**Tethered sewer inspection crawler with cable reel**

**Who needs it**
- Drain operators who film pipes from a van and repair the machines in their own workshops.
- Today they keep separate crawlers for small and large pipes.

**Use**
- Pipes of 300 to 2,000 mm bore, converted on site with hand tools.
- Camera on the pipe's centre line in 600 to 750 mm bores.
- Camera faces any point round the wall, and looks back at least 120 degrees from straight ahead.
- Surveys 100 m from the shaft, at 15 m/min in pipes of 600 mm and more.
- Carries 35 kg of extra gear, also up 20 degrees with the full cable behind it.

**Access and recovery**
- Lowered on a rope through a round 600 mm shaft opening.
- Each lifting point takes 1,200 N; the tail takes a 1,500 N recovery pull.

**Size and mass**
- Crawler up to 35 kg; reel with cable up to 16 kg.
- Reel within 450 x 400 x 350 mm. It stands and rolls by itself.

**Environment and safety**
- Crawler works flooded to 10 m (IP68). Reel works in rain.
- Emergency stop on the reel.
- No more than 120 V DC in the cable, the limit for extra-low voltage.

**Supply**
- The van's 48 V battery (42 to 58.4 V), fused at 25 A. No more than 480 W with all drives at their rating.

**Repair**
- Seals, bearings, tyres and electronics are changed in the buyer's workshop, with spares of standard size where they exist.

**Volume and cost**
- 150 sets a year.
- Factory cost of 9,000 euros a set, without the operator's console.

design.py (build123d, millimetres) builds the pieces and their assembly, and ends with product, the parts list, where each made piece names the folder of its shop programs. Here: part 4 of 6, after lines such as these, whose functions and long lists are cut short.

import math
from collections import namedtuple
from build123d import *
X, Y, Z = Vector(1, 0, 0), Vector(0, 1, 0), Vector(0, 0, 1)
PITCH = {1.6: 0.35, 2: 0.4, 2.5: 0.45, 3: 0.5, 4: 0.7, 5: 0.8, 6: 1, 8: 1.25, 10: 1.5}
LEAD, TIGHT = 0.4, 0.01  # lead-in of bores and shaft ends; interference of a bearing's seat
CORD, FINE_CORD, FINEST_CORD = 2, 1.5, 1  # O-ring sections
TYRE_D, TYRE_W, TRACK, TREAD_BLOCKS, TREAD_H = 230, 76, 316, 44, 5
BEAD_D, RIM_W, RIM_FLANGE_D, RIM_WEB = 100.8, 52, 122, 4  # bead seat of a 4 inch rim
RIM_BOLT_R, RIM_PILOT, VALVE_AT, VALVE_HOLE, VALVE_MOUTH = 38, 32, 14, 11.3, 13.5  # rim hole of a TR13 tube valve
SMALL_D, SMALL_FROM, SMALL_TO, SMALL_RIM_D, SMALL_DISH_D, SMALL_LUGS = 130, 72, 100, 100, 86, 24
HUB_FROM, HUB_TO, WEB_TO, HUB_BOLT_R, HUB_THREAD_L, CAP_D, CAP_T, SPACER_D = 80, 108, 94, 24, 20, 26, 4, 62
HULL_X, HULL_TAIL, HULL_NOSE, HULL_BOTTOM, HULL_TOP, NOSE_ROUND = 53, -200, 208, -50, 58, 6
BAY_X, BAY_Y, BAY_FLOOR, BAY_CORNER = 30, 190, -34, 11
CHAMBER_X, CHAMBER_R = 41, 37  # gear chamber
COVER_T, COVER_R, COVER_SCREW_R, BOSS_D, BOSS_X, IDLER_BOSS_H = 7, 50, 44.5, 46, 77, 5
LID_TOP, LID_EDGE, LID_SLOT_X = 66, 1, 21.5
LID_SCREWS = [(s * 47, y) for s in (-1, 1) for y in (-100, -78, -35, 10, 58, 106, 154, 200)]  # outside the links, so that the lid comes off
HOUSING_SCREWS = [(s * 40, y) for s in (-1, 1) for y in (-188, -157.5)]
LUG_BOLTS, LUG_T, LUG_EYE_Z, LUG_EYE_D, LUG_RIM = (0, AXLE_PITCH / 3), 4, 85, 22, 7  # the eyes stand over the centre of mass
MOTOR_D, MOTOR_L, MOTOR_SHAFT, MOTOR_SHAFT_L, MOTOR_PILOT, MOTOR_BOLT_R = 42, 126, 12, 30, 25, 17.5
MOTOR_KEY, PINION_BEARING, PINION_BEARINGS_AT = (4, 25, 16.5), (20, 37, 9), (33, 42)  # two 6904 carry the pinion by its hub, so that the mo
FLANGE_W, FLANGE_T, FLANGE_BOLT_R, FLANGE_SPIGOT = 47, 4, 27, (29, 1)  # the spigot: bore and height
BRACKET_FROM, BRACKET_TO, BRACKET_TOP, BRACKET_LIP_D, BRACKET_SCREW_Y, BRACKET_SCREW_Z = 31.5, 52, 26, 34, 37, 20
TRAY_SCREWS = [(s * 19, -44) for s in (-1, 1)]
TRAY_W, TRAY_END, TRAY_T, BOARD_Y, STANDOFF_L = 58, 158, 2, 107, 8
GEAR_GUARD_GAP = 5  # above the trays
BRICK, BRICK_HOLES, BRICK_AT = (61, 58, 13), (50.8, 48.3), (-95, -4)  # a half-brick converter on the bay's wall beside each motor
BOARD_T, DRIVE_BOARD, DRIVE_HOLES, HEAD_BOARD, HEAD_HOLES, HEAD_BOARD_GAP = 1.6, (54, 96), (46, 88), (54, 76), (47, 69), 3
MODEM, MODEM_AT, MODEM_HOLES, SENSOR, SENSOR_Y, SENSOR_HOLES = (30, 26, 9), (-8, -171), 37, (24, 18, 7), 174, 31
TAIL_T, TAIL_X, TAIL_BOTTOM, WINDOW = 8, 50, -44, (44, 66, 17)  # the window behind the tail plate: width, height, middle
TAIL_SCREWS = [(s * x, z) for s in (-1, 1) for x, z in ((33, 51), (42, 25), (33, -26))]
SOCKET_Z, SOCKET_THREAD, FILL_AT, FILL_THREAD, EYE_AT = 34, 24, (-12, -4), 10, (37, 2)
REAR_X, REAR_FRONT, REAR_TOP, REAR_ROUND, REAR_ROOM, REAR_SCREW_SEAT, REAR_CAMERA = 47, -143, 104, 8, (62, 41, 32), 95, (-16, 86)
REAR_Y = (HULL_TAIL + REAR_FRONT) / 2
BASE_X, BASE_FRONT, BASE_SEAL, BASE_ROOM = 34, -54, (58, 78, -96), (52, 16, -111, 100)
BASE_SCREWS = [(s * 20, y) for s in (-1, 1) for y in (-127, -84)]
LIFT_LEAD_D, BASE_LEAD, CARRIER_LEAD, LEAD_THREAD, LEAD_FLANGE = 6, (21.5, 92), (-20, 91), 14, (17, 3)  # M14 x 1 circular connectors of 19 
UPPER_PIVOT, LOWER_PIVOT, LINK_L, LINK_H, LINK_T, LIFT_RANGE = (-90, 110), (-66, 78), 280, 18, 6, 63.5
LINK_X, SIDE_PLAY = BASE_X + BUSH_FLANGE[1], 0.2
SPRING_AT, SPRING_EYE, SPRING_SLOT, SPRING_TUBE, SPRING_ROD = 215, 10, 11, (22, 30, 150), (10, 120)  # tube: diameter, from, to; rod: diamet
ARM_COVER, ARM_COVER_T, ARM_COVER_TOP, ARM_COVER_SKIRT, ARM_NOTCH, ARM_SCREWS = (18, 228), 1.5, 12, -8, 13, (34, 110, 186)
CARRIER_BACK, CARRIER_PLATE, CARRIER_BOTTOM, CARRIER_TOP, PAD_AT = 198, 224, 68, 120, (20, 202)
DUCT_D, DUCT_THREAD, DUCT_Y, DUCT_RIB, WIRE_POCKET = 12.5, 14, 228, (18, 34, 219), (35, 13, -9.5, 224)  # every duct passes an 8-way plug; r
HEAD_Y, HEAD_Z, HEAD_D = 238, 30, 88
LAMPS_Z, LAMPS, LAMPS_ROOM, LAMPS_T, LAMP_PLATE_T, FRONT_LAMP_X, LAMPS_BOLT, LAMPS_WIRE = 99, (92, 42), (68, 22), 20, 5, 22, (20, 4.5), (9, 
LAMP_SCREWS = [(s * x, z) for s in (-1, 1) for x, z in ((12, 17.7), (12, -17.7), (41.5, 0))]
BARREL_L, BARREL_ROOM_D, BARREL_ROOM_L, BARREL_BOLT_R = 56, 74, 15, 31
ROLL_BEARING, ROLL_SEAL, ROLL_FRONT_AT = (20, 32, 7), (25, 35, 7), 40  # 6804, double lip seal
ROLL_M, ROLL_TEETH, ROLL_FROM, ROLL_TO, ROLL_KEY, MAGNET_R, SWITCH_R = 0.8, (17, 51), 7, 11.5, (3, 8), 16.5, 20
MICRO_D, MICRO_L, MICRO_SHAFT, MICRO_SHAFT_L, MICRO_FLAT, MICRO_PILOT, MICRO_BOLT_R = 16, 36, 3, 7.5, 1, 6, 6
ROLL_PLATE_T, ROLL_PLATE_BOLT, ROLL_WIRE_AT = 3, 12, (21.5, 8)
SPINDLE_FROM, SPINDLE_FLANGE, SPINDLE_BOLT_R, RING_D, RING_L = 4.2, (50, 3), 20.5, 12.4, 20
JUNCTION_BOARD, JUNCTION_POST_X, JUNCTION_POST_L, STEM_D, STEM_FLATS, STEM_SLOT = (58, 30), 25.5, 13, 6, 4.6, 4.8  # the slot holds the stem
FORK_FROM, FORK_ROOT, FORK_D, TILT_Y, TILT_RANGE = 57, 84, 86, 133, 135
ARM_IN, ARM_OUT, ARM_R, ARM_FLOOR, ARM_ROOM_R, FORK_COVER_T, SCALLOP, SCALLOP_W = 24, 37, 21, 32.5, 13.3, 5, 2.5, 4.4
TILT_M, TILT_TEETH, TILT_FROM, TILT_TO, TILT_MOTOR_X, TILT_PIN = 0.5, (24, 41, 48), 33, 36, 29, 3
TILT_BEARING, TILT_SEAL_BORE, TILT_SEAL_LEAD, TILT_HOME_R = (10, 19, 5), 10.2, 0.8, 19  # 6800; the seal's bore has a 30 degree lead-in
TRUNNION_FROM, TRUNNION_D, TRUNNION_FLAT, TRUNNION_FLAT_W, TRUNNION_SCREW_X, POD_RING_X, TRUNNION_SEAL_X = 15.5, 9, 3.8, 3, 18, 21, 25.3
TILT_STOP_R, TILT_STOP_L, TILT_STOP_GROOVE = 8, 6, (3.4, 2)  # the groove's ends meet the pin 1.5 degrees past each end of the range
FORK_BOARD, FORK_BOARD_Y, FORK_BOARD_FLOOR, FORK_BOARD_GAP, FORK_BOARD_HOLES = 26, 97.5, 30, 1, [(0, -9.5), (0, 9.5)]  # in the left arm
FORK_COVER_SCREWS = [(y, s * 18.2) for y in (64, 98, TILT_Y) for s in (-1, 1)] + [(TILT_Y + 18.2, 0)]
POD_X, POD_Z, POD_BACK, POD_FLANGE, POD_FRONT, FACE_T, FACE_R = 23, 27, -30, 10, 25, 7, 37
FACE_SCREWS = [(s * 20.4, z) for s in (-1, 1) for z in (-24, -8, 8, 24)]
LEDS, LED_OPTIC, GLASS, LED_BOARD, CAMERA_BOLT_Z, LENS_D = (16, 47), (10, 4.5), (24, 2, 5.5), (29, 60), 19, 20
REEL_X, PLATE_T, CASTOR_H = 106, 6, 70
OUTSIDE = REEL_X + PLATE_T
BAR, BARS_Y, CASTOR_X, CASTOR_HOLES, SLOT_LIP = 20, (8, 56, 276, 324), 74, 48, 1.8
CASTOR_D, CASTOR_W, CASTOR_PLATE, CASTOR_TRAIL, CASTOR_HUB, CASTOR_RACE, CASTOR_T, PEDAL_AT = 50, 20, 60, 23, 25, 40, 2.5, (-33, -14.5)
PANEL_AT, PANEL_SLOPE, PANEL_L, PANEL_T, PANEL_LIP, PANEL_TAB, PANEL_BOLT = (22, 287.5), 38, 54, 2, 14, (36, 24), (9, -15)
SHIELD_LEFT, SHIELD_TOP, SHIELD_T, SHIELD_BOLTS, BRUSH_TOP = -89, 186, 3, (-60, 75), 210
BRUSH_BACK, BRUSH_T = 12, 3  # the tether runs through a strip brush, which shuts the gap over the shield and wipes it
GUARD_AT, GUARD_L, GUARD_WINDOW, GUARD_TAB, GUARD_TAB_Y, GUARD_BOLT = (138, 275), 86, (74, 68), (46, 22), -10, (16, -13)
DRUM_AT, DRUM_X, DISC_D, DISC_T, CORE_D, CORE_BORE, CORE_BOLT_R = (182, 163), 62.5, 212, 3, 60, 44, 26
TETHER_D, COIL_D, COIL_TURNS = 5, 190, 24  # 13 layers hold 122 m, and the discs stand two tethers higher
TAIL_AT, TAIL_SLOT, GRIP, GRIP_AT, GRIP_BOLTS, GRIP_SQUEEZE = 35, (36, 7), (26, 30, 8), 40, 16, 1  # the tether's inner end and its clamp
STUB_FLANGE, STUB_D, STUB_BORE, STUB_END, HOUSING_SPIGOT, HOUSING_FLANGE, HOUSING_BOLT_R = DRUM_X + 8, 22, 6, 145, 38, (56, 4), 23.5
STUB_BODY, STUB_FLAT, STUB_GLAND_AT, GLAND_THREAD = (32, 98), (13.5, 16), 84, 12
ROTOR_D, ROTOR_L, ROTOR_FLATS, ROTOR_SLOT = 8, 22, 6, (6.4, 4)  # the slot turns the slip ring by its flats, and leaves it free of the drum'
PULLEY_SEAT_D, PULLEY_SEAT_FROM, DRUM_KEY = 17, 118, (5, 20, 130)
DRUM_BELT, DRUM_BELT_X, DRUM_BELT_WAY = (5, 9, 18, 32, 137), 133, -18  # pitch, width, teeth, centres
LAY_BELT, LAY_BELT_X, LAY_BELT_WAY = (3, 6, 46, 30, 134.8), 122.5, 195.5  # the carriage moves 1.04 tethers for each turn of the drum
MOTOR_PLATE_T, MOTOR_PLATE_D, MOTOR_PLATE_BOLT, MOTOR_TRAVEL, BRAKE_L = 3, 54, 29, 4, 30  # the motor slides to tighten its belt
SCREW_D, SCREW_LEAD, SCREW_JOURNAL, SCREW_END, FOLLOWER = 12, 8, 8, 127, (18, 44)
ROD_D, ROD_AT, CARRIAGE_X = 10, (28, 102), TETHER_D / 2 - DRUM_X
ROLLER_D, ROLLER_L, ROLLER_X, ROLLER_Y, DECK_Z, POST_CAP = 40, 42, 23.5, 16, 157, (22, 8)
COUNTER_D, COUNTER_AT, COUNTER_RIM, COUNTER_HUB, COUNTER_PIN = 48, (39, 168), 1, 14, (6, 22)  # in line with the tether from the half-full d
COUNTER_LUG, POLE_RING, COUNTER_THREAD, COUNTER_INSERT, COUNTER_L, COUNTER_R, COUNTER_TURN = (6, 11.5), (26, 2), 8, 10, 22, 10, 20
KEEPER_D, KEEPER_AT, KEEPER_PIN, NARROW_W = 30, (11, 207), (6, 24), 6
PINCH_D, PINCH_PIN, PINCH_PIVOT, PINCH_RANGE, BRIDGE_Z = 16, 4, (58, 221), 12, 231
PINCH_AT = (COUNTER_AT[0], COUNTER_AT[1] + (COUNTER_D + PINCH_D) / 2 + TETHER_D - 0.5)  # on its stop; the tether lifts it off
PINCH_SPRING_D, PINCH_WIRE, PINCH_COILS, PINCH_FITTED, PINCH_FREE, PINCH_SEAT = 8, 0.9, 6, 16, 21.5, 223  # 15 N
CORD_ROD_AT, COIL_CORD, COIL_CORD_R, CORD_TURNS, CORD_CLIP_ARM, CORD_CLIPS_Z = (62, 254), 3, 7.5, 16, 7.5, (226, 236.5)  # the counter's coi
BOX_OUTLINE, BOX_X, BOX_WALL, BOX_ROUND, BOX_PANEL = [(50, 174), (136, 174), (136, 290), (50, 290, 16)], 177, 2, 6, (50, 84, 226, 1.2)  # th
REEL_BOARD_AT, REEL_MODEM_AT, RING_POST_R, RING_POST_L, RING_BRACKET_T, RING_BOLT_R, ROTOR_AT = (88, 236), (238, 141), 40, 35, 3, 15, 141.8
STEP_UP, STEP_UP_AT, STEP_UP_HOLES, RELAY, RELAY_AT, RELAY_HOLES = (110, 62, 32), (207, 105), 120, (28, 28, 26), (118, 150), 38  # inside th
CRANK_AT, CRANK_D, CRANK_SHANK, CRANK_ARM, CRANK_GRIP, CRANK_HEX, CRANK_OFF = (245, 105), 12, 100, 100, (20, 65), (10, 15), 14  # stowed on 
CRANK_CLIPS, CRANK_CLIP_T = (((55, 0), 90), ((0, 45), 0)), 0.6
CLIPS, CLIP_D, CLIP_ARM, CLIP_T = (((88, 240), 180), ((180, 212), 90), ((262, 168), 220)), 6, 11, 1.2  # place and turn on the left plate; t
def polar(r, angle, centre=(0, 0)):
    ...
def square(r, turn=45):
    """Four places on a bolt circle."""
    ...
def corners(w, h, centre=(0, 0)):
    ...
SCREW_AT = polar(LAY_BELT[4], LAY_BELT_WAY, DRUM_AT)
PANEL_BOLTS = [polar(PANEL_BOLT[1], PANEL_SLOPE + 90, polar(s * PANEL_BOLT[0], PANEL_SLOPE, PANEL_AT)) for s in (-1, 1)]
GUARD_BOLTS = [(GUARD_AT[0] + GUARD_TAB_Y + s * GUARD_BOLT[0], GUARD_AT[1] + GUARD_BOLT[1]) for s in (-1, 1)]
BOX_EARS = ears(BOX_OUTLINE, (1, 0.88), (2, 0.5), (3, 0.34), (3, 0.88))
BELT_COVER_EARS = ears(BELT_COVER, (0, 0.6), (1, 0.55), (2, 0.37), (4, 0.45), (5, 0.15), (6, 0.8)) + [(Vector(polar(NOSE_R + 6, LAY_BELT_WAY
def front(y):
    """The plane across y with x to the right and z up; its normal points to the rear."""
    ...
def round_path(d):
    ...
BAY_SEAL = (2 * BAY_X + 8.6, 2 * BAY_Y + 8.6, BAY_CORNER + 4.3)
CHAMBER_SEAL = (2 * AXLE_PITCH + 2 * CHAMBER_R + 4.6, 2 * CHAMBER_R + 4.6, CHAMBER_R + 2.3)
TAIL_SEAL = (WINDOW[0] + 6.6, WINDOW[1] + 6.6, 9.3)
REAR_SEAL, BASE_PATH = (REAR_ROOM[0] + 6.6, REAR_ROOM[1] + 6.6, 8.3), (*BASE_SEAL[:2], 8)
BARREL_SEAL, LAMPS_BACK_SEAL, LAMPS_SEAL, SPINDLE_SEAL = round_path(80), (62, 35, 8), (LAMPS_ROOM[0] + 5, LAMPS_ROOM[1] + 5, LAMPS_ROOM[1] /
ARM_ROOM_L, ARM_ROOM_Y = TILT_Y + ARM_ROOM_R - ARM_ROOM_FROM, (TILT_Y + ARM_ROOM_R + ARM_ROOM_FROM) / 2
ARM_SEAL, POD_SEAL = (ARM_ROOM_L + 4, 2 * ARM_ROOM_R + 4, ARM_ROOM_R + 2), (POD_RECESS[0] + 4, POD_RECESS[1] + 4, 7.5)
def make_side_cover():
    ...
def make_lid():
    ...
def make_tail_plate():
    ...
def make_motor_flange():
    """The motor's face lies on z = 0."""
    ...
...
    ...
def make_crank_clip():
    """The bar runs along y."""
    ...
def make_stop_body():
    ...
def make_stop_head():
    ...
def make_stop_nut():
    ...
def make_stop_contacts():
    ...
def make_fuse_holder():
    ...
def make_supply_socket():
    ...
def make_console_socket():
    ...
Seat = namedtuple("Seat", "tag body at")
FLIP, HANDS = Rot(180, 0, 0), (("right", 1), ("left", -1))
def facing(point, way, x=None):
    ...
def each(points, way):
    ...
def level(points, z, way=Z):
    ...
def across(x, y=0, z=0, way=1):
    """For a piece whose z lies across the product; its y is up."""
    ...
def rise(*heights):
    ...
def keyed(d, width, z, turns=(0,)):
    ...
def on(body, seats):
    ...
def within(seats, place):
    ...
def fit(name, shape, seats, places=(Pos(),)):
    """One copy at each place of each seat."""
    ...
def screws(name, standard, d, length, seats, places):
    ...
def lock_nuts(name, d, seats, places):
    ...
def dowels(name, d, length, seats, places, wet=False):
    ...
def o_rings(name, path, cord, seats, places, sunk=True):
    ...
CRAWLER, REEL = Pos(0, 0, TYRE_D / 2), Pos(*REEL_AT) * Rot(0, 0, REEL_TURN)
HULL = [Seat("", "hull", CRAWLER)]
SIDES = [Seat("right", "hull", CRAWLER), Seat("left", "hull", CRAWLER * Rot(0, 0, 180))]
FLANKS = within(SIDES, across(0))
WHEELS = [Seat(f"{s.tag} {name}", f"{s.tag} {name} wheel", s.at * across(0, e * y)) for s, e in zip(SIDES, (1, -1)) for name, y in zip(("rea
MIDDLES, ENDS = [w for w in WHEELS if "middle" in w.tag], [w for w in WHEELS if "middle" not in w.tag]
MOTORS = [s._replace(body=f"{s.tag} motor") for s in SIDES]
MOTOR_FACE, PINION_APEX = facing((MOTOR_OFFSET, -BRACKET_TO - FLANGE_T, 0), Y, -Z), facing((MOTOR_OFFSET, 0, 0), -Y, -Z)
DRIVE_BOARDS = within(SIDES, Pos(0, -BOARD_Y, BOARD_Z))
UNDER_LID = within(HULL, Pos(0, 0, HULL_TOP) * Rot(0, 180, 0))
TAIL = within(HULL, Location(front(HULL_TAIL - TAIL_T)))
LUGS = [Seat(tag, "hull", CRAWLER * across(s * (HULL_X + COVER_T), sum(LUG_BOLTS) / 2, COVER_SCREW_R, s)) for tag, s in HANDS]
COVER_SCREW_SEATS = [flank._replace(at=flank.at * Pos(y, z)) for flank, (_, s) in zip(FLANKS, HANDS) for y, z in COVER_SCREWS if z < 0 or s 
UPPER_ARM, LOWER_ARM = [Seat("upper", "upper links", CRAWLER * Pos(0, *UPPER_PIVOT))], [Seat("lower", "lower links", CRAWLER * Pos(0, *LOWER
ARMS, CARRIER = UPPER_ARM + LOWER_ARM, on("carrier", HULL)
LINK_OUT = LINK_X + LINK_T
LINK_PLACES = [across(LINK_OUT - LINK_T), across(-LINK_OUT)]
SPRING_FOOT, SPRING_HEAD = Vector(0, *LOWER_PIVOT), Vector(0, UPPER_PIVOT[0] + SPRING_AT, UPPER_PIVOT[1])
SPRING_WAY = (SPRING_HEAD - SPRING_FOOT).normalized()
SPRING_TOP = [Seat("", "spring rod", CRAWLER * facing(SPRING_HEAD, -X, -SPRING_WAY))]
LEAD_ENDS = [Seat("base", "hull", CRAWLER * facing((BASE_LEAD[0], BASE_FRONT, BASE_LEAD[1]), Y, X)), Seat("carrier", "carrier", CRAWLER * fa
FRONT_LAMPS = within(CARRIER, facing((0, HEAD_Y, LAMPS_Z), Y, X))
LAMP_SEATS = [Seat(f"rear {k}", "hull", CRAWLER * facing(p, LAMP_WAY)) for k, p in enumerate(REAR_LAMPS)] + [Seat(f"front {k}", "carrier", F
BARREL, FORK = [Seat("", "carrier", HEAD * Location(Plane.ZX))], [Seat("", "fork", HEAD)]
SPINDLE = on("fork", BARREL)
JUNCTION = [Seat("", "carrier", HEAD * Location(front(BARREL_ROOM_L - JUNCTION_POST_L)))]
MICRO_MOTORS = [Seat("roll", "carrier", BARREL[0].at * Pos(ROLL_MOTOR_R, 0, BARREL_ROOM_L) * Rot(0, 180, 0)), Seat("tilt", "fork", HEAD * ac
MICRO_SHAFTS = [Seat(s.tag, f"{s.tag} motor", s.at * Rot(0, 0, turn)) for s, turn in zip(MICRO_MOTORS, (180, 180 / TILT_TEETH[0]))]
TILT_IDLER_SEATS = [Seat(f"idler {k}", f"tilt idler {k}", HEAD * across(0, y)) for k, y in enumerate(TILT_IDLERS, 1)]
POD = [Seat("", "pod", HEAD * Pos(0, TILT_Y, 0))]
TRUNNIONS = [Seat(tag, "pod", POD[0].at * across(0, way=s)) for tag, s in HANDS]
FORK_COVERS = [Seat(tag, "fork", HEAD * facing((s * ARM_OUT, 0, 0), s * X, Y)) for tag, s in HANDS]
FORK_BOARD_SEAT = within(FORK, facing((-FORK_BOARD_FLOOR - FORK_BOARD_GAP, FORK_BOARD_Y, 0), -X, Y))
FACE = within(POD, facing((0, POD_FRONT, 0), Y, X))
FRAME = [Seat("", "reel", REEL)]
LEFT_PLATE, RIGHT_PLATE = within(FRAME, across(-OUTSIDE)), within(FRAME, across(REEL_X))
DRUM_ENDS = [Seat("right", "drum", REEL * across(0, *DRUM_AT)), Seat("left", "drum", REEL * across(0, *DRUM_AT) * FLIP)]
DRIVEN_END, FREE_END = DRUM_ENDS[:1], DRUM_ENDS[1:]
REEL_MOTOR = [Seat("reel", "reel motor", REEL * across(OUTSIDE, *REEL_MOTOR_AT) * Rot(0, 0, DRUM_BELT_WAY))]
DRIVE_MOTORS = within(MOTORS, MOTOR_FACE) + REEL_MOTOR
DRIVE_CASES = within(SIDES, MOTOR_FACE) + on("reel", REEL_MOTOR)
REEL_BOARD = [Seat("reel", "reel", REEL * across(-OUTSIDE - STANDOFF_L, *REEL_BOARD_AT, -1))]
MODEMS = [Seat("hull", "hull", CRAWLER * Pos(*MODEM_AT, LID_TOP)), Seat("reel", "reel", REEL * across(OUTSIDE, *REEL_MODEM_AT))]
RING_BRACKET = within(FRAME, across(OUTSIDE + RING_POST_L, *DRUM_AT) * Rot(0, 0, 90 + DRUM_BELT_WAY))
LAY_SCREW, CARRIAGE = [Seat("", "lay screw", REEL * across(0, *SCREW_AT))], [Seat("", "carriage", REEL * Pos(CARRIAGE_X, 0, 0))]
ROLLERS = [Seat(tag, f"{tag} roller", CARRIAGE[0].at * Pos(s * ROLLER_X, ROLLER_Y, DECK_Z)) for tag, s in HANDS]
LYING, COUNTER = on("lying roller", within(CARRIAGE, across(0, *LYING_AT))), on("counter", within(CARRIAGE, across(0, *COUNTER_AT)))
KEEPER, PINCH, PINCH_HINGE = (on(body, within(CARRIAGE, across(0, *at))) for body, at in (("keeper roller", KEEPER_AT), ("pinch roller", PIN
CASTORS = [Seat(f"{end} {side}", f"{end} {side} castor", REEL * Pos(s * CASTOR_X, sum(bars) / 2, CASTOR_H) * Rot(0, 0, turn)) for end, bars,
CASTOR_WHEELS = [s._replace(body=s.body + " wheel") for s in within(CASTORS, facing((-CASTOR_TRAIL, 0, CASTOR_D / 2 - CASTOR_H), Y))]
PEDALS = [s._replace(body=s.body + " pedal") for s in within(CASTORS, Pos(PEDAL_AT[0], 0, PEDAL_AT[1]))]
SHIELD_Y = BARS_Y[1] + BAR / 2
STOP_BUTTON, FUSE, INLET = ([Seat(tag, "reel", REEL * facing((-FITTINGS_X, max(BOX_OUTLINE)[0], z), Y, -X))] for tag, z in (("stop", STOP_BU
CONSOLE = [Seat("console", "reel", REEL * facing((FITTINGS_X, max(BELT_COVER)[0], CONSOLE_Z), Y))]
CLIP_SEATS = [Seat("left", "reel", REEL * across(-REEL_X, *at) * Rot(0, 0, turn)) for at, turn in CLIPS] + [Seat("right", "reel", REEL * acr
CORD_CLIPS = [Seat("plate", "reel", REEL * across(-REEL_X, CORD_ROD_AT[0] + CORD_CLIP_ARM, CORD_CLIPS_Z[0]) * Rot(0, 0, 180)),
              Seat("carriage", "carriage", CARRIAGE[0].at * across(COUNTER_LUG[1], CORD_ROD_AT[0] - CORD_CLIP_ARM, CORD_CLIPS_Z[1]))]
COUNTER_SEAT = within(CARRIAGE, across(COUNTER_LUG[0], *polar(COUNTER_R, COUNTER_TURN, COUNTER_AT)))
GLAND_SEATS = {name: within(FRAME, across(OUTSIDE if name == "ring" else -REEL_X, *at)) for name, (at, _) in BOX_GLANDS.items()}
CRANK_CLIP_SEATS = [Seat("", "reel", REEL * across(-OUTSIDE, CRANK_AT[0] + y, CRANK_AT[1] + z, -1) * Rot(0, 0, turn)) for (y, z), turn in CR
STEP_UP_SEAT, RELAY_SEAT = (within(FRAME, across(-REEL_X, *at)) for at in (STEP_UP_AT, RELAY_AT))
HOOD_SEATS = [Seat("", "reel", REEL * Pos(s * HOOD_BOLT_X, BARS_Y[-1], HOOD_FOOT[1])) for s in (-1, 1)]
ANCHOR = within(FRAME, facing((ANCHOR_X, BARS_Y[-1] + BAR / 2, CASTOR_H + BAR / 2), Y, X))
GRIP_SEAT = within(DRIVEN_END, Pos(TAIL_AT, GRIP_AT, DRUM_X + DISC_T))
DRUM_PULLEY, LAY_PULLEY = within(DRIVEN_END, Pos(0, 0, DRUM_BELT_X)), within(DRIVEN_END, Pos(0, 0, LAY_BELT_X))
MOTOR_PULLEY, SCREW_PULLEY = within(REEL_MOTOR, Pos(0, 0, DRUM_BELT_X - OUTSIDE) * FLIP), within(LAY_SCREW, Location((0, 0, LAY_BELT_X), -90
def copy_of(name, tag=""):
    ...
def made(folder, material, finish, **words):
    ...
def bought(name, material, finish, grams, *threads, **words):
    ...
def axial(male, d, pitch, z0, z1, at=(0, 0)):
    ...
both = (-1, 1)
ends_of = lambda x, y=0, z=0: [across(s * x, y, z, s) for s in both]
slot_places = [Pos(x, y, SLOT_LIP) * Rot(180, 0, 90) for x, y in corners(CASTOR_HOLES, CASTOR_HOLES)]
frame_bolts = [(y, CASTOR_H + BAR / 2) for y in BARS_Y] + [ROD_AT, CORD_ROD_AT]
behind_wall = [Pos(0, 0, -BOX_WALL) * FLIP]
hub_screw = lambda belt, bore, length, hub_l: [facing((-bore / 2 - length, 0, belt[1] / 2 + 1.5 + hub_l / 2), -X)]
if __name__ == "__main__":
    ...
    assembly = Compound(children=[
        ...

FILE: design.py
        *fit("Rear pinion bearing outer ring", make_race(PINION_BEARING, False), within(SIDES, PINION_APEX), rise(PINION_BEARINGS_AT[1])),  # Rear pinion bearing outer ring
        *fit("Motor flange", make_motor_flange(), DRIVE_CASES[:2]),  # Motor flange
        *screws("Flange screw", "ISO4762", 4, 12, DRIVE_CASES[:2], level(square(FLANGE_BOLT_R), 0, -Z)),  # Flange screw
        *fit("Drive motor", make_drive_motor(), DRIVE_CASES[:2]),  # Drive motor
        *fit("Drive motor shaft", make_drive_shaft(), DRIVE_MOTORS[:2]),  # Drive motor shaft
        *fit("Motor key", make_key(*MOTOR_KEY[:2]), DRIVE_MOTORS, keyed(MOTOR_SHAFT, MOTOR_KEY[0], MOTOR_KEY[2])),  # Motor key
        *screws("Motor screw", "ISO10642", 4, 10, DRIVE_CASES[:2], level(square(MOTOR_BOLT_R), FLANGE_T)),  # Motor screw
        *fit("Bevel pinion", make_bevel_pinion(), MOTORS, [PINION_APEX]),  # Bevel pinion
        *screws("Bracket screw", "ISO10642", 4, 20, FLANKS, level(corners(2 * BRACKET_SCREW_Y, 2 * BRACKET_SCREW_Z), CHAMBER_X)),  # Bracket screw
        *fit("Step-down converter", make_brick(), HULL, [across(-BAY_X, *BRICK_AT)]),  # Step-down converter
        *fit("Camera converter", make_brick(), HULL, [Rot(0, 0, 180) * across(-BAY_X, *BRICK_AT)]),  # Camera converter
        *screws("Converter screw", "ISO10642", 3, 16, SIDES, each([(-CHAMBER_X, y, z) for y, z in corners(*BRICK_HOLES, BRICK_AT)], -X)),  # Converter screw
        *o_rings("Chamber O-ring", CHAMBER_SEAL, CORD, FLANKS, rise(HULL_X)),  # Chamber O-ring
        *fit("Side cover", make_side_cover(), FLANKS),  # Side cover
        *screws("Cover screw", "ISO7380", 4, 16, COVER_SCREW_SEATS, rise(HULL_X + COVER_T)),  # Cover screw
        *fit("Lifting lug", make_lifting_lug(), LUGS),  # Lifting lug
        *screws("Lug screw", "ISO4762", 4, 20, LUGS, level([(y - sum(LUG_BOLTS) / 2, 0) for y in LUG_BOLTS], LUG_T)),  # Lug screw
        *fit("Board tray", make_board_tray(), SIDES, rise(BRACKET_TOP)),  # Board tray
        *fit("Guard spacer", make_ring(3.2, 6, GEAR_GUARD_GAP), SIDES, level(TRAY_SCREWS, BRACKET_TOP + TRAY_T)),  # Guard spacer
        *fit("Gear guard", make_gear_guard(), HULL, rise(BRACKET_TOP + TRAY_T + GEAR_GUARD_GAP)),  # Gear guard
        *screws("Tray screw", "ISO4762", 3, 16, SIDES, level(TRAY_SCREWS, BRACKET_TOP + 2 * TRAY_T + GEAR_GUARD_GAP)),  # Tray screw
        *fit("Clinch standoff", make_ring(3, 4.2, STANDOFF_L), DRIVE_BOARDS, level(corners(*DRIVE_HOLES), -STANDOFF_L)),  # Clinch standoff
        *fit("Drive board", make_drive_board(), DRIVE_BOARDS + REEL_BOARD),  # Drive board
        *screws("Board screw", "ISO4762", 3, 6, DRIVE_BOARDS + REEL_BOARD, level(corners(*DRIVE_HOLES), BOARD_T)),  # Board screw
        *o_rings("Tail O-ring", TAIL_SEAL, CORD, HULL, [facing((0, HULL_TAIL, WINDOW[2]), Y, X)]),  # Tail O-ring
        *fit("Tail plate", make_tail_plate(), HULL),  # Tail plate
        *screws("Tail screw", "ISO4762", 4, 16, TAIL, level(TAIL_SCREWS, 0)),  # Tail screw
        *fit("Tail socket", make_tail_socket(), TAIL, [Pos(0, SOCKET_Z)]),  # Tail socket
        *fit("Tail plug", make_tail_plug(), TAIL, [Pos(0, SOCKET_Z)]),  # Tail plug
        *fit("Fill valve", make_fill_valve(), TAIL, [Pos(*FILL_AT)]),  # Fill valve
        *fit("Eye bolt", make_eye_bolt(), TAIL, [Location(EYE_AT, 90)]),  # Eye bolt
        *o_rings("Lid O-ring", BAY_SEAL, CORD, HULL, rise(HULL_TOP)),  # Lid O-ring
        *fit("Lid", make_lid(), HULL),  # Lid
        *screws("Lid screw", "ISO10642", 4, 16, HULL, level(LID_SCREWS, LID_TOP)),  # Lid screw
        *fit("Board spacer", make_ring(2.7, 5, HEAD_BOARD_GAP), UNDER_LID, level(corners(*HEAD_HOLES), 0)),  # Board spacer
        *fit("Head board", make_head_board(), UNDER_LID, rise(HEAD_BOARD_GAP)),  # Head board
        *screws("Head board screw", "ISO4762", 2.5, 8, UNDER_LID, level(corners(*HEAD_HOLES), HEAD_BOARD_GAP + BOARD_T)),  # Head board screw
        *fit("Sensor module", make_module(SENSOR, SENSOR_HOLES), UNDER_LID, [Pos(0, SENSOR_Y)]),  # Sensor module
        *screws("Sensor screw", "ISO4762", 2.5, 6, UNDER_LID, level([(s * SENSOR_HOLES / 2, SENSOR_Y) for s in both], 2)),  # Sensor screw
        *fit("Modem", make_module(MODEM, MODEM_HOLES), MODEMS),  # Modem
        *screws("Modem screw", "ISO4762", 2.5, 6, MODEMS, level([(s * MODEM_HOLES / 2, 0) for s in both], 2)),  # Modem screw
        *o_rings("Rear housing O-ring", REAR_SEAL, CORD, HULL, [Pos(0, REAR_Y, LID_TOP)]),  # Rear housing O-ring
        *fit("Rear housing", make_rear_housing(), HULL),  # Rear housing
        *screws("Rear housing screw", "ISO4762", 4, 45, HULL, level(HOUSING_SCREWS, REAR_SCREW_SEAT)),  # Rear housing screw
        *fit("Rear camera", make_rear_camera(), HULL, [facing((REAR_CAMERA[0], HULL_TAIL, REAR_CAMERA[1]), -Y)]),  # Rear camera
        *fit("Small rim", make_small_rim(), WHEELS),  # Small rim
        *fit("Small tyre", make_small_tyre(), WHEELS, rise((SMALL_FROM + SMALL_TO) / 2)),  # Small tyre
        *fit("Wheel cap", make_wheel_cap(), WHEELS, rise(HUB_TO)),  # Wheel cap
        *screws("Axle screw", "ISO4762", 6, 16, WHEELS, rise(HUB_TO + CAP_T)),  # Axle screw
        *fit("Wheel spacer", make_wheel_spacer(), ENDS),  # Wheel spacer
        *fit("Inner rim half", make_inner_rim_half(), ENDS, [Pos(0, 0, TRACK / 2) * FLIP]),  # Inner rim half
        *fit("Rim half", make_rim_half(), ENDS, rise(TRACK / 2)),  # Rim half
        *fit("Large tyre", make_large_tyre(), ENDS, rise(TRACK / 2)),  # Large tyre
        *fit("Tyre valve", make_tyre_valve(), ENDS, [facing((BEAD_D / 2, 0, TRACK / 2 + VALVE_AT), -X)]),  # Tyre valve
        *screws("Rim bolt", "ISO4762", 5, 16, ENDS, level(square(RIM_BOLT_R), TRACK / 2 + RIM_WEB)),  # Rim bolt
        *lock_nuts("Rim nut", 5, ENDS, level(square(RIM_BOLT_R), TRACK / 2 - RIM_WEB, -Z)),  # Rim nut
        *screws("Hub bolt", "ISO4762", 6, 70, ENDS, level(square(HUB_BOLT_R), TRACK / 2 + RIM_WEB)),  # Hub bolt

        *o_rings("Lift base O-ring", BASE_PATH, CORD, HULL, [Pos(0, BASE_SEAL[2], LID_TOP)]),  # Lift base O-ring
        *fit("Lift base", make_lift_base(), HULL),  # Lift base
        *screws("Lift base screw", "ISO4762", 6, 20, HULL, level(BASE_SCREWS, HULL_TOP, -Z)),  # Lift base screw
        *fit("Rear lamp", make_lamp(), LAMP_SEATS[:2]),  # Rear lamp
        *fit("Rear lamp lens", make_lamp_lens(), LAMP_SEATS[:2], rise(1)),  # Rear lamp lens
        *fit("Front lamp", make_lamp(), LAMP_SEATS[2:]),  # Front lamp
        *fit("Front lamp lens", make_lamp_lens(), LAMP_SEATS[2:], rise(1)),  # Front lamp lens
        *fit("Base bush", make_flanged_bush(), HULL, ends_of(BASE_X - SIDE_PLAY, *LOWER_PIVOT) + ends_of(BASE_X - SIDE_PLAY, *UPPER_PIVOT)),  # Base bush
        *fit("Carrier bush", make_flanged_bush(), on("carrier", ARMS), ends_of(BASE_X - SIDE_PLAY, LINK_L)),  # Carrier bush
        *fit("Rubber pad", make_rubber_pad(), HULL, level([(s * PAD_AT[0], PAD_AT[1]) for s in both], LID_TOP, -Z)),  # Rubber pad
        *fit("Lift socket", make_lead_socket(), LEAD_ENDS),  # Lift socket
        *fit("Lift lead plug", make_lead_plug(), LEAD_ENDS[:1]),  # Lift lead plug
        *fit("Lift lead angled plug", make_lead_plug(angled=True), LEAD_ENDS[1:]),  # Lift lead angled plug
        *fit("Upper link", make_upper_link(), UPPER_ARM, LINK_PLACES),  # Upper link
        *fit("Lower link", make_link(), LOWER_ARM, LINK_PLACES),  # Lower link
        *fit("Pivot pin", make_pivot_pin(), within(UPPER_ARM, across(0, SPRING_AT)) + within(ARMS, across(0, LINK_L)) + within(ARMS, across(0))),  # Pivot pin
        *lock_nuts("Upper pin nut", 6, UPPER_ARM, ends_of(LINK_OUT) + ends_of(LINK_OUT, SPRING_AT) + ends_of(LINK_OUT, LINK_L)),  # Upper pin nut
        *lock_nuts("Lower pin nut", 6, LOWER_ARM, ends_of(LINK_OUT) + ends_of(LINK_OUT, LINK_L)),  # Lower pin nut
        *fit("Spring spacer", make_spring_spacer(), UPPER_ARM, ends_of(0, SPRING_AT)),  # Spring spacer
        *fit("Gas spring tube", make_spring_tube(), on("spring tube", HULL), [facing(SPRING_FOOT, X, SPRING_WAY)]),  # Gas spring tube
        *fit("Gas spring rod", make_spring_rod(), SPRING_TOP),  # Gas spring rod
        *fit("Gas spring lever", make_release_lever(), on("release lever", SPRING_TOP)),  # Gas spring lever
        *fit("Arm cover", make_arm_cover(), UPPER_ARM),  # Arm cover
        *screws("Arm cover screw", "ISO7380", 4, 6, UPPER_ARM, [p for y in ARM_SCREWS for p in ends_of(LINK_OUT + ARM_COVER_T, y)]),  # Arm cover screw
        *fit("Carrier", make_carrier(), CARRIER),  # Carrier
        *fit("Duct plug", make_screw("DIN906", DUCT_THREAD, 10), CARRIER, [Pos(0, DUCT_Y, CARRIER_TOP)]),  # Duct plug
        *fit("Head fill valve", make_fill_valve(), CARRIER, [across(BASE_X, DUCT_Y, CARRIER_LEAD[1])]),  # Head fill valve
        *o_rings("Lamp housing O-ring", LAMPS_BACK_SEAL, FINE_CORD, FRONT_LAMPS, rise(0)),  # Lamp housing O-ring
        *fit("Lamp housing", make_lamp_housing(), FRONT_LAMPS),  # Lamp housing
        *screws("Lamp housing screw", "ISO4762", 4, 12, FRONT_LAMPS, level([(s * LAMPS_BOLT[0], -LAMPS_BOLT[1]) for s in both], 4)),  # Lamp housing screw
        *o_rings("Lamp plate O-ring", LAMPS_SEAL, FINE_CORD, FRONT_LAMPS, rise(LAMPS_T)),  # Lamp plate O-ring
        *fit("Lamp plate", make_lamp_plate(), FRONT_LAMPS, rise(LAMPS_T)),  # Lamp plate
        *screws("Lamp plate screw", "ISO4762", 2.5, 10, FRONT_LAMPS, level(LAMP_SCREWS, LAMPS_T + LAMP_PLATE_T)),  # Lamp plate screw

        *o_rings("Barrel O-ring", BARREL_SEAL, FINE_CORD, BARREL, rise(0)),  # Barrel O-ring
        *fit("Barrel", make_barrel(), BARREL),  # Barrel
        *fit("Sealing washer", make_ring(4.2, 8, 1), BARREL, level(square(BARREL_BOLT_R), CARRIER_PLATE - HEAD_Y, -Z)),  # Sealing washer
        *screws("Barrel screw", "ISO4762", 4, 40, BARREL, level(square(BARREL_BOLT_R), CARRIER_PLATE - HEAD_Y - 1, -Z)),  # Barrel screw
        *fit("Rear roll bearing inner ring", make_race(ROLL_BEARING, True), SPINDLE, rise(BARREL_ROOM_L)),  # Rear roll bearing inner ring
        *fit("Rear roll bearing outer ring", make_race(ROLL_BEARING, False), BARREL, rise(BARREL_ROOM_L)),  # Rear roll bearing outer ring
        *fit("Front roll bearing inner ring", make_race(ROLL_BEARING, True), SPINDLE, rise(ROLL_FRONT_AT)),  # Front roll bearing inner ring
        *fit("Front roll bearing outer ring", make_race(ROLL_BEARING, False), BARREL, rise(ROLL_FRONT_AT)),  # Front roll bearing outer ring
        *fit("Roll seal", make_lip_seal(*ROLL_SEAL), BARREL, rise(BARREL_L - ROLL_SEAL[2] - 0.5)),  # Roll seal
        *fit("Spindle", make_spindle(), SPINDLE),  # Spindle
        *fit("Roll key", make_key(*ROLL_KEY), SPINDLE, keyed(ROLL_BEARING[0], ROLL_KEY[0], ROLL_FROM + ROLL_KEY[1] / 2)),  # Roll key
        *fit("Roll gear", make_roll_gear(), SPINDLE),  # Roll gear
        *fit("Spindle circlip", make_circlip(19, 1.2, 2.6, 4), SPINDLE, rise(ROLL_FROM - 1.2)),  # Spindle circlip
        *fit("Home magnet", make_ring(0, 3, 2, 0.15), SPINDLE, [Pos(-MAGNET_R, 0, ROLL_TO - 2)]),  # Home magnet
        *fit("Home switch", make_ring(0, 4, 9, 0.2), BARREL, [Pos(-SWITCH_R, 0, BARREL_ROOM_L)]),  # Home switch
        *fit("Head slip ring", make_head_ring(), SPINDLE, rise(SPINDLE_FROM)),  # Head slip ring
        *fit("Head slip ring stem", make_ring_shaft(STEM_D, 3.2, 19, STEM_FLATS), BARREL, [Location((0, 0, -1), 90)]),  # Head slip ring stem
        *fit("Junction standoff", make_standoff(2.5, 4.5, JUNCTION_POST_L), JUNCTION, level([(s * JUNCTION_POST_X, 0) for s in both], -JUNCTION_POST_L)),  # Junction standoff
        *fit("Junction board", make_junction_board(), JUNCTION),  # Junction board
        *screws("Junction screw", "ISO4762", 2.5, 6, JUNCTION, level([(s * JUNCTION_POST_X, 0) for s in both], BOARD_T)),  # Junction screw
        *fit("Head motor", make_micro_motor(), MICRO_MOTORS),  # Head motor
        *fit("Head motor shaft", make_micro_shaft(), MICRO_SHAFTS),  # Head motor shaft
        *fit("Roll motor plate", make_roll_plate(), MICRO_MOTORS[:1]),  # Roll motor plate
        *screws("Roll motor screw", "ISO4762", 1.6, 4, MICRO_MOTORS[:1], level([(0, s * MICRO_BOLT_R) for s in both], ROLL_PLATE_T - 1.7)),  # Roll motor screw
        *screws("Roll plate screw", "ISO4762", 3, 8, MICRO_MOTORS[:1], level([(0, s * ROLL_PLATE_BOLT) for s in both], ROLL_PLATE_T)),  # Roll plate screw
        *fit("Roll pinion", make_roll_pinion(), MICRO_SHAFTS[:1], rise(BARREL_ROOM_L - ROLL_TO)),  # Roll pinion
        *o_rings("Spindle O-ring", SPINDLE_SEAL, FINE_CORD, SPINDLE, [Pos(0, 0, FORK_FROM + SPINDLE_FLANGE[1]) * FLIP]),  # Spindle O-ring
        *fit("Fork", make_fork(), FORK),  # Fork
        *screws("Spindle screw", "ISO10642", 3, 10, SPINDLE, level(square(SPINDLE_BOLT_R), FORK_FROM, -Z)),  # Spindle screw
        *screws("Tilt motor screw", "ISO4762", 1.6, 4, MICRO_MOTORS[1:], level([(0, s * MICRO_BOLT_R) for s in both], ARM_FLOOR - TILT_MOTOR_X - 1.7)),  # Tilt motor screw
        *fit("Tilt pinion", make_tilt_pinion(), MICRO_SHAFTS[1:], rise(TILT_FROM - TILT_MOTOR_X)),  # Tilt pinion
        *dowels("Tilt idler pin", TILT_PIN, 10, on("fork", TILT_IDLER_SEATS), rise(ARM_OUT - 10)),  # Tilt idler pin
        *dowels("Tilt stop pin", TILT_PIN, TILT_STOP_L, FORK, [across(TILT_TO - TILT_STOP_GROOVE[1] + 0.3, TILT_Y - TILT_STOP_R)]),  # Tilt stop pin
        *fit("Tilt idler", make_tilt_idler(), TILT_IDLER_SEATS, [Location((0, 0, ARM_FLOOR + 0.2), 180)]),  # Tilt idler
        *fit("Tilt gear", make_tilt_gear(), TRUNNIONS[:1]),  # Tilt gear
        *fit("Trunnion", make_trunnion(), TRUNNIONS[1:]),  # Trunnion
        *fit("Tilt bearing inner ring", make_race(TILT_BEARING, True), TRUNNIONS, rise(ARM_FLOOR - TILT_BEARING[2])),  # Tilt bearing inner ring
        *fit("Tilt bearing outer ring", make_race(TILT_BEARING, False), on("fork", TRUNNIONS), rise(ARM_FLOOR - TILT_BEARING[2])),  # Tilt bearing outer ring
        *o_rings("Trunnion O-ring", round_path(TILT_BEARING[0] - 0.7), FINE_CORD, TRUNNIONS, rise(TRUNNION_SEAL_X), False),  # Trunnion O-ring
        *o_rings("Pod seat O-ring", round_path(TRUNNION_D - 0.5), FINEST_CORD, TRUNNIONS, rise(POD_RING_X), False),  # Pod seat O-ring
        *screws("Trunnion set screw", "ISO4026", 3, 8, TRUNNIONS, [facing((0, TRUNNION_FLAT + 8, TRUNNION_SCREW_X), Y)]),  # Trunnion set screw
        *fit("Pod sealing washer", make_ring(4.2, 8, 1), TRUNNIONS, [facing((0, POD_Z, TRUNNION_SCREW_X), Y)]),  # Pod sealing washer
        *screws("Pod sealing screw", "ISO7380", 4, 6, TRUNNIONS, [facing((0, POD_Z + 1, TRUNNION_SCREW_X), Y)]),  # Pod sealing screw
        *fit("Tilt home magnet", make_ring(0, 3, 2, 0.15), POD, [across(-POD_X, -TILT_HOME_R)]),  # Tilt home magnet
        *fit("Tilt home switch", make_ring(0, 4, 9, 0.2), FORK, [across(-ARM_IN - 1, TILT_Y - TILT_HOME_R, 0, -1)]),  # Tilt home switch
        *o_rings("Fork O-ring", ARM_SEAL, FINE_CORD, FORK_COVERS, [Pos(ARM_ROOM_Y, 0)]),  # Fork O-ring
        *fit("Fork board washer", make_ring(2.2, 5, FORK_BOARD_GAP), FORK_BOARD_SEAT, level(FORK_BOARD_HOLES, -FORK_BOARD_GAP)),  # Fork board washer
        *fit("Fork board", make_fork_board(), FORK_BOARD_SEAT),  # Fork board
        *screws("Fork board screw", "ISO4762", 2, 6, FORK_BOARD_SEAT, level(FORK_BOARD_HOLES, BOARD_T)),  # Fork board screw
        *fit("Gear cover", make_gear_cover(), FORK_COVERS[:1]),  # Gear cover
        *fit("Fork cover", make_fork_cover(), FORK_COVERS[1:]),  # Fork cover
        *screws("Fork cover screw", "ISO4762", 2, 6, FORK_COVERS, level(FORK_COVER_SCREWS, FORK_COVER_T - SCALLOP)),  # Fork cover screw
        *fit("Pod", make_pod(), POD),  # Pod
        *o_rings("Pod O-ring", POD_SEAL, FINE_CORD, FACE, rise(0)),  # Pod O-ring
        *fit("Face plate", make_face_plate(), FACE),  # Face plate
        *screws("Face screw", "ISO4762", 2, 8, FACE, level(FACE_SCREWS, FACE_T - SCALLOP)),  # Face screw
        *fit("Window", make_ring(0, *GLASS[:2], 0.2), FACE, rise(GLASS[2] - GLASS[1])),  # Window
        *fit("LED optic", make_ring(0, *LED_OPTIC, 0.3), FACE, level(corners(*LEDS), FACE_T - LED_OPTIC[1])),  # LED optic
        *fit("LED board", make_led_board(), FACE, rise(-BOARD_T)),  # LED board
        *fit("Zoom camera", make_zoom_camera(), FACE, rise(-BOARD_T)),  # Zoom camera
        *screws("Camera screw", "ISO4762", 2, 6, FACE, level([(0, s * CAMERA_BOLT_Z) for s in both], -BOARD_T - 2, -Z)),  # Camera screw

        *fit("Right plate", make_reel_plate(), RIGHT_PLATE),  # Right plate
        *fit("Left plate", make_left_plate(), LEFT_PLATE),  # Left plate
        *fit("Base bar", make_base_bar(), FRAME, [across(0, *p) for p in frame_bolts[:-2]]),  # Base bar
        *fit("Guide rod", make_guide_rod(), FRAME, [across(0, *p) for p in frame_bolts[-2:]]),  # Guide rod
        *screws("Frame screw", "ISO7380", 5, 16, [Seat(t, "reel", REEL * across(s * OUTSIDE, *p, s)) for t, s in HANDS for p in frame_bolts], rise(0)),  # Frame screw
        *fit("Top panel", make_top_panel(), FRAME, [Pos(0, *PANEL_AT) * Rot(PANEL_SLOPE, 0, 0)]),  # Top panel
        *fit("Drum guard", make_drum_guard(), FRAME, [Pos(0, *GUARD_AT)]),  # Drum guard
        *fit("Guard nut", make_slot_nut(), HOOD_SEATS, rise(-SLOT_LIP)),  # Guard nut
        *fit("Guard washer", make_ring(5.3, 10, 1), HOOD_SEATS, rise(PANEL_T)),  # Guard washer
        *screws("Guard screw", "ISO7380", 5, 8, HOOD_SEATS, rise(PANEL_T + 1)),  # Guard screw
        *fit("Anchor nut", make_slot_nut(), ANCHOR, rise(-SLOT_LIP)),  # Anchor nut
        *fit("Anchor eye", make_eye_bolt(5, 5.5), ANCHOR),  # Anchor eye
        *screws("Panel screw", "ISO7380", 4, 16, FRAME, [e for p in PANEL_BOLTS + GUARD_BOLTS for e in ends_of(OUTSIDE, *p)]),  # Panel screw
        *lock_nuts("Panel nut", 4, FRAME, [e * FLIP for p in PANEL_BOLTS + GUARD_BOLTS for e in ends_of(REEL_X - PANEL_T, *p)]),  # Panel nut

        *fit("Shield", make_shield(), FRAME, [Location(front(SHIELD_Y + SHIELD_T))]),  # Shield
        *fit("Strip brush", make_strip_brush(), FRAME, [Location(front(SHIELD_Y + SHIELD_T + BRUSH_T))]),  # Strip brush
        *screws("Brush screw", "ISO7380", 3, 6, FRAME, each([(x, SHIELD_Y + SHIELD_T + BRUSH_T, SHIELD_TOP - BRUSH_BACK / 2) for x in SHIELD_BOLTS], Y)),  # Brush screw
        *screws("Shield screw", "ISO7380", 5, 8, FRAME, each([(x, SHIELD_Y + SHIELD_T, CASTOR_H + BAR / 2) for x in SHIELD_BOLTS], Y)),  # Shield screw
        *fit("Shield nut", make_slot_nut(), FRAME, [facing((x, SHIELD_Y - SLOT_LIP, CASTOR_H + BAR / 2), Y, X) for x in SHIELD_BOLTS]),  # Shield nut
        *fit("Castor nut", make_slot_nut(), on("reel", CASTORS), slot_places),  # Castor nut
        *screws("Castor screw", "ISO7380", 5, 8, on("reel", CASTORS), level(corners(CASTOR_HOLES, CASTOR_HOLES), -CASTOR_T, -Z)),  # Castor screw
        *fit("Brake castor plate", make_castor_plate(), on("reel", CASTORS)),  # Brake castor plate
        *fit("Brake castor fork", make_castor_fork(), CASTORS),  # Brake castor fork
        *fit("Brake castor wheel", make_castor_wheel(), CASTOR_WHEELS),  # Brake castor wheel
        *fit("Brake castor pedal", make_castor_pedal(), PEDALS),  # Brake castor pedal
        *fit("Drum core", make_drum_core(), DRIVEN_END),  # Drum core
        *fit("Drum disc", make_drum_disc(), DRUM_ENDS, rise(DRUM_X)),  # Drum disc
        *fit("Drum stub", make_drum_stub(), FREE_END),  # Drum stub
        *fit("Drive stub", make_drive_stub(), DRIVEN_END),  # Drive stub
        *screws("Drum screw", "ISO10642", 4, 16, DRUM_ENDS, level(square(CORE_BOLT_R), STUB_FLANGE)),  # Drum screw
        *fit("Tether", make_tether_coil(), DRIVEN_END),  # Tether
        *fit("Tether clamp", make_tether_clamp(), GRIP_SEAT),  # Tether clamp
        *screws("Tether clamp screw", "ISO10642", 4, 20, GRIP_SEAT, level([(s * GRIP_BOLTS / 2, 0) for s in both], -DISC_T, -Z)),  # Tether clamp screw
        *lock_nuts("Tether clamp nut", 4, GRIP_SEAT, level([(s * GRIP_BOLTS / 2, 0) for s in both], GRIP[2])),  # Tether clamp nut
        *fit("Drum gland", make_gland(TETHER_D), DRIVEN_END, [facing((0, STUB_FLAT[0], STUB_GLAND_AT), Y)]),  # Drum gland
        *fit("Drum bearing inner ring", make_race(ROLL_BEARING, True), DRUM_ENDS, rise(REEL_X - 1)),  # Drum bearing inner ring
        *fit("Drum bearing outer ring", make_race(ROLL_BEARING, False), on("reel", DRUM_ENDS), rise(REEL_X - 1)),  # Drum bearing outer ring
        *fit("Bearing housing", make_bearing_housing(), on("reel", DRUM_ENDS)),  # Bearing housing
        *screws("Housing screw", "ISO4762", 4, 10, on("reel", DRUM_ENDS), level(square(HOUSING_BOLT_R, 0), OUTSIDE + HOUSING_FLANGE[1])),  # Housing screw
        *fit("Reel motor plate", make_motor_plate(), DRIVE_CASES[2:]),  # Reel motor plate
        *screws("Motor plate screw", "ISO7380", 4, 8, DRIVE_CASES[2:], level([(s * MOTOR_PLATE_BOLT, 0) for s in both], MOTOR_PLATE_T)),  # Motor plate screw
        *fit("Reel motor", make_drive_motor(BRAKE_L), DRIVE_CASES[2:]),  # Reel motor
        *fit("Reel motor shaft", make_drive_shaft(), REEL_MOTOR),  # Reel motor shaft
        *screws("Reel motor screw", "ISO4762", 4, 10, DRIVE_CASES[2:], level(square(MOTOR_BOLT_R), MOTOR_PLATE_T)),  # Reel motor screw
        *fit("Drum key", make_key(*DRUM_KEY[:2]), DRIVEN_END, keyed(PULLEY_SEAT_D, DRUM_KEY[0], DRUM_KEY[2])),  # Drum key
        *fit("Drum pulley", make_pulley(DRUM_BELT, DRUM_BELT[3], PULLEY_SEAT_D + 0.02, DRUM_KEY[0], 30, 6), DRUM_PULLEY),  # Drum pulley
        *fit("Motor pulley", make_pulley(DRUM_BELT, DRUM_BELT[2], MOTOR_SHAFT + 0.02, MOTOR_KEY[0], 22, 6), MOTOR_PULLEY),  # Motor pulley
        *fit("Lay pulley", make_pulley(LAY_BELT, LAY_BELT[3], PULLEY_SEAT_D + 0.02, DRUM_KEY[0]), LAY_PULLEY),  # Lay pulley
        *fit("Screw pulley", make_pulley(LAY_BELT, LAY_BELT[2], SCREW_JOURNAL + 0.02, 0, 18, 5), SCREW_PULLEY),  # Screw pulley
        *screws("Drum pulley set screw", "ISO4026", 4, 6, DRUM_PULLEY, hub_screw(DRUM_BELT, PULLEY_SEAT_D, 6, 6)),  # Drum pulley set screw
        *screws("Motor pulley set screw", "ISO4026", 4, 5, MOTOR_PULLEY, hub_screw(DRUM_BELT, MOTOR_SHAFT, 5, 6)),  # Motor pulley set screw
        *screws("Screw pulley set screw", "ISO4026", 3, 5, SCREW_PULLEY, hub_screw(LAY_BELT, SCREW_JOURNAL, 5, 5)),  # Screw pulley set screw
        *fit("Drum belt", make_belt(DRUM_BELT), FRAME, [across(DRUM_BELT_X, *DRUM_AT) * Rot(0, 0, DRUM_BELT_WAY)]),  # Drum belt
        *fit("Lay belt", make_belt(LAY_BELT), FRAME, [across(LAY_BELT_X, *DRUM_AT) * Rot(0, 0, LAY_BELT_WAY)]),  # Lay belt
        *fit("Reversing screw", make_reversing_screw(), LAY_SCREW),  # Reversing screw
        *fit("Screw bush", make_flanged_bush(), [Seat(t, "reel", REEL * across(s * REEL_X, *SCREW_AT, -s)) for t, s in HANDS]),  # Screw bush
        *fit("Screw follower", make_ring(SCREW_D + 0.1, *FOLLOWER, LEAD), CARRIAGE, [across(-FOLLOWER[1] / 2, *SCREW_AT)]),  # Screw follower
        *fit("Carriage", make_carriage(), CARRIAGE),  # Carriage
        *fit("Post insert", make_insert(), on("carriage", ROLLERS)),  # Post insert
        *fit("Upright roller", make_upright_roller(), ROLLERS),  # Upright roller
        *fit("Roller post", make_roller_post(), on("carriage", ROLLERS)),  # Roller post
        *screws("Post screw", "ISO4762", 5, 55, on("carriage", ROLLERS), rise(ROLLER_L + 0.3 + POST_CAP[1] - 5.5)),  # Post screw
        *fit("Lying roller", make_lying_roller(), LYING),  # Lying roller
        *fit("Roller pin", make_roller_pin(), on("carriage", LYING)),  # Roller pin
        *dowels("Counter axle", *COUNTER_PIN, on("carriage", COUNTER), rise(-COUNTER_PIN[1] / 2), wet=True),  # Counter axle
        *fit("Counter insert", make_ring(COUNTER_THREAD, COUNTER_INSERT + 0.08, COUNTER_LUG[1] - COUNTER_LUG[0], 0.3), COUNTER_SEAT),  # Counter insert
        *fit("Counter", make_ring(0, COUNTER_THREAD, COUNTER_L, 0.5), COUNTER_SEAT),  # Counter
        *fit("Counter nut", make_nut(COUNTER_THREAD, 13, 4), COUNTER_SEAT, rise(COUNTER_LUG[1] - COUNTER_LUG[0])),  # Counter nut
        *fit("Pole ring", make_ring(COUNTER_HUB, *POLE_RING), COUNTER, rise(NARROW_W / 2)),  # Pole ring
        *fit("Measuring wheel", make_measuring_wheel(), COUNTER),  # Measuring wheel
        *fit("Keeper roller", make_keeper_roller(), KEEPER),  # Keeper roller
        *dowels("Keeper pin", *KEEPER_PIN, on("carriage", KEEPER), rise(-KEEPER_PIN[1] / 2), wet=True),  # Keeper pin
        *fit("Pinch arm", make_pinch_arm(), on("pinch arm", CARRIAGE)),  # Pinch arm
        *dowels("Pinch arm pin", PINCH_PIN, 24, on("carriage", PINCH_HINGE), rise(-12), wet=True),  # Pinch arm pin
        *fit("Pinch roller", make_pinch_roller(), PINCH),  # Pinch roller
        *dowels("Pinch roller pin", PINCH_PIN, 10, on("pinch arm", PINCH), rise(-5), wet=True),  # Pinch roller pin
        *fit("Pinch spring", make_pinch_spring(), CARRIAGE, [Pos(0, PINCH_AT[0], PINCH_SEAT)]),  # Pinch spring
        *fit("Board standoff", make_standoff(3, 5.5, STANDOFF_L), REEL_BOARD, level(corners(*DRIVE_HOLES), -STANDOFF_L)),  # Board standoff
        *fit("Bracket standoff", make_standoff(4, 7, RING_POST_L), RING_BRACKET, level([(s * RING_POST_R, 0) for s in both], -RING_POST_L)),  # Bracket standoff
        *fit("Slip ring bracket", make_ring_bracket(), RING_BRACKET),  # Slip ring bracket
        *screws("Ring bracket screw", "ISO4762", 4, 8, RING_BRACKET, level([(s * RING_POST_R, 0) for s in both], RING_BRACKET_T)),  # Ring bracket screw
        *fit("Reel slip ring", make_reel_ring(), RING_BRACKET, rise(RING_BRACKET_T)),  # Reel slip ring
        *fit("Reel slip ring rotor", make_ring_shaft(ROTOR_D, 4.4, ROTOR_L, ROTOR_FLATS), DRIVEN_END, rise(ROTOR_AT)),  # Reel slip ring rotor
        *screws("Slip ring screw", "ISO4762", 3, 5, RING_BRACKET, level([(0, s * RING_BOLT_R) for s in both], RING_BRACKET_T + 2)),  # Slip ring screw
        *fit("Side box", make_side_box(), FRAME),  # Side box
        *fit("Belt cover", make_belt_cover(), FRAME),  # Belt cover
        *fit("Power gland", make_box_gland("power"), GLAND_SEATS["power"]),  # Power gland
        *fit("Signal gland", make_box_gland("signal"), GLAND_SEATS["signal"]),  # Signal gland
        *fit("Slip ring gland", make_box_gland("ring"), GLAND_SEATS["ring"]),  # Slip ring gland
        *screws("Box screw", "ISO7380", 4, 8, FRAME, [across(s * (OUTSIDE + BOX_WALL), p.X, p.Y, s) for s, lugs in zip(both, (BOX_EARS, BELT_COVER_EARS)) for p, _ in lugs]),  # Box screw
        *fit("Stop button", make_stop_body(), STOP_BUTTON),  # Stop button
        *fit("Stop button head", make_stop_head(), on("stop button", STOP_BUTTON)),  # Stop button head
        *fit("Stop button nut", make_stop_nut(), STOP_BUTTON),  # Stop button nut
        *fit("Stop button contacts", make_stop_contacts(), STOP_BUTTON),  # Stop button contacts
        *fit("Fuse holder", make_fuse_holder(), FUSE),  # Fuse holder
        *fit("Fuse holder nut", make_nut(16, 19, 3), FUSE, behind_wall),  # Fuse holder nut
        *fit("Supply socket", make_supply_socket(), INLET),  # Supply socket
        *fit("Console socket", make_console_socket(), CONSOLE),  # Console socket
        *fit("Supply socket nut", make_nut(20, 24, 3), INLET, behind_wall),  # Supply socket nut
        *fit("Socket nut", make_nut(16, 19, 3), CONSOLE, behind_wall),  # Socket nut
        *fit("Box gasket", make_gasket(-1), LEFT_PLATE),  # Box gasket
        *fit("Belt cover gasket", make_gasket(1), RIGHT_PLATE, rise(PLATE_T)),  # Belt cover gasket
        *fit("Step-up converter", make_module(STEP_UP, STEP_UP_HOLES, 4), STEP_UP_SEAT),  # Step-up converter
        *screws("Step-up screw", "ISO7380", 4, 8, STEP_UP_SEAT, level([(s * STEP_UP_HOLES / 2, 0) for s in both], 2)),  # Step-up screw
        *fit("Stop relay", make_module(RELAY, RELAY_HOLES, 4), RELAY_SEAT),  # Stop relay
        *screws("Relay screw", "ISO7380", 4, 8, RELAY_SEAT, level([(s * RELAY_HOLES / 2, 0) for s in both], 2)),  # Relay screw
        *fit("Crank clip", make_crank_clip(), CRANK_CLIP_SEATS),  # Crank clip
        *screws("Crank clip screw", "ISO7380", 4, 6, CRANK_CLIP_SEATS, rise(CRANK_CLIP_T)),  # Crank clip screw
        *fit("Hand crank", make_hand_crank(), FRAME, [across(-OUTSIDE - CRANK_OFF, *CRANK_AT)]),  # Hand crank
        *fit("Cable clip", make_cable_clip(), CLIP_SEATS),  # Cable clip
        *screws("Clip screw", "ISO7380", 4, 8, CLIP_SEATS, [Pos(CLIP_ARM, 0, 2 * CLIP_T)]),  # Clip screw
        *fit("Cord clip", make_cable_clip(COIL_CORD - 0.2, CORD_CLIP_ARM), CORD_CLIPS),  # Cord clip
        *screws("Cord clip screw", "ISO4762", 4, 8, CORD_CLIPS[:1], [Pos(CORD_CLIP_ARM, 0, 2 * CLIP_T)]),  # Cord clip screw
        *screws("Cord clip bolt", "ISO4762", 4, 35, CORD_CLIPS[1:], [Pos(CORD_CLIP_ARM, 0, 2 * CLIP_T)]),  # Cord clip bolt
        *lock_nuts("Cord clip nut", 4, CORD_CLIPS[1:], [Pos(CORD_CLIP_ARM, 0, -2 * COUNTER_LUG[1]) * FLIP]),  # Cord clip nut
    ])

    AL, SHEET, A2, STEEL, BRASS, POM = "aluminium 6061-T6", "aluminium 5052-H32", "stainless steel 304", "case-hardening steel 16MnCr5", "brass C360", "acetal (POM)"
    FREE_A2, BARE, SATIN, RED, BLACK, CREAM = "stainless steel 303", "aluminium", "stainless steel", "#b01e3c paint", "black plastic", "#ece8c8 plastic"
    gear_motor = "planetary gear motor 42 mm, 48 V 100 W, 81:1, 50 rpm, 11 N m, with encoder"
    reel_motor = "planetary gear motor 42 mm, 48 V 100 W, 27:1, 150 rpm, 3.7 N m, IP65, with encoder and spring-applied brake 12 V 4 W, 0.25 N m, with hand release"
    head_motor = "spur gear motor 16 mm, 12 V 1 W, 16 rpm, 0.25 N m, with two-channel encoder and slip clutch 0.45 N m"
    brake_castor = "apparatus castor 50 with rubber tread and pedal brake, holes 48 x 48 for M5, 40 kg"
    gas_spring, stop_button = "lockable gas spring 10/22, stroke 50, release lever, 200 N, length 241, stainless, rigid locking 2000 N", "emergency stop button 22 mm, 30 mm head, twist release, 2 NC"
    lead_screw, lamp = "self-reversing lead screw 12 x 8, travel 120, with follower", "waterproof LED lamp M20 x 1.5, 12 V"
    head_ring, reel_ring = "capsule slip ring 12.4 mm, 12 ways, 2 A, stem 6 with flats", "flanged slip ring 22 mm, 6 ways, 240 V, 10 A, rotor 8 with flats"
    tyre = "pneumatic tyre 9 x 3.00-4, block tread, with inner tube"
    pinion_bearing, needle_bearing = "sealed ball bearing 6904, 20 x 37 x 9", "drawn cup needle bearing HK1010, 10 x 14 x 10"
    bush = bought("flanged plain bush 8 x 10 x 7.5, flange 15, plastic", POM, "#3a3a3a plastic", 0.5)
    slot_nut = bought("T-slot nut M5 for slot 6", "mild steel S235", "zinc steel", 2, axial(False, 5, PITCH[5], 1, -3.9))
    hull, frame, carrier, barrel, fork, pod, carriage = HULL[0], FRAME[0], CARRIER[0], BARREL[0], FORK[0], POD[0], CARRIAGE[0]
    head_board = within(UNDER_LID, Pos(0, 0, HEAD_BOARD_GAP))[0]
    junction, fork_board, brick_end = JUNCTION[0], FORK_BOARD_SEAT[0], BRICK_AT[0] - BRICK[0] / 2
    in_clip = COIL_CORD / 2 + CLIP_T - 0.1
    coils = [(in_clip - REEL_X + (REEL_X + CARRIAGE_X + COUNTER_LUG[1]) * turn / (360 * CORD_TURNS - 180), *polar(COIL_CORD_R, turn, CORD_ROD_AT)) for turn in range(0, 360 * CORD_TURNS - 120, 60)]
    rings = lambda name: (f"{name} bearing inner ring", f"{name} bearing outer ring")
    trains = [[(f"{s.tag} {place} {kind}", copy_of(gear, f"{s.tag} {place}")) for place, kind, gear in (("rear", "wheel", "Axle gear"), ("rear", "idler", "Idler gear"), ("middle", "wheel", "Axle gear"), ("front", "idler", "Idler gear"), ("front", "wheel", "Axle gear"))] for s in SIDES]

    product = {
        "name": "Tethered sewer inspection crawler with cable reel",
        "yearly": 150,
        "pieces": {
            "Hull": made("hull", AL, BARE), "Side cover": made("side_cover", AL, BARE), "Lid": made("lid", AL, BARE), "Tail plate": made("tail_plate", BRASS, "brass"),
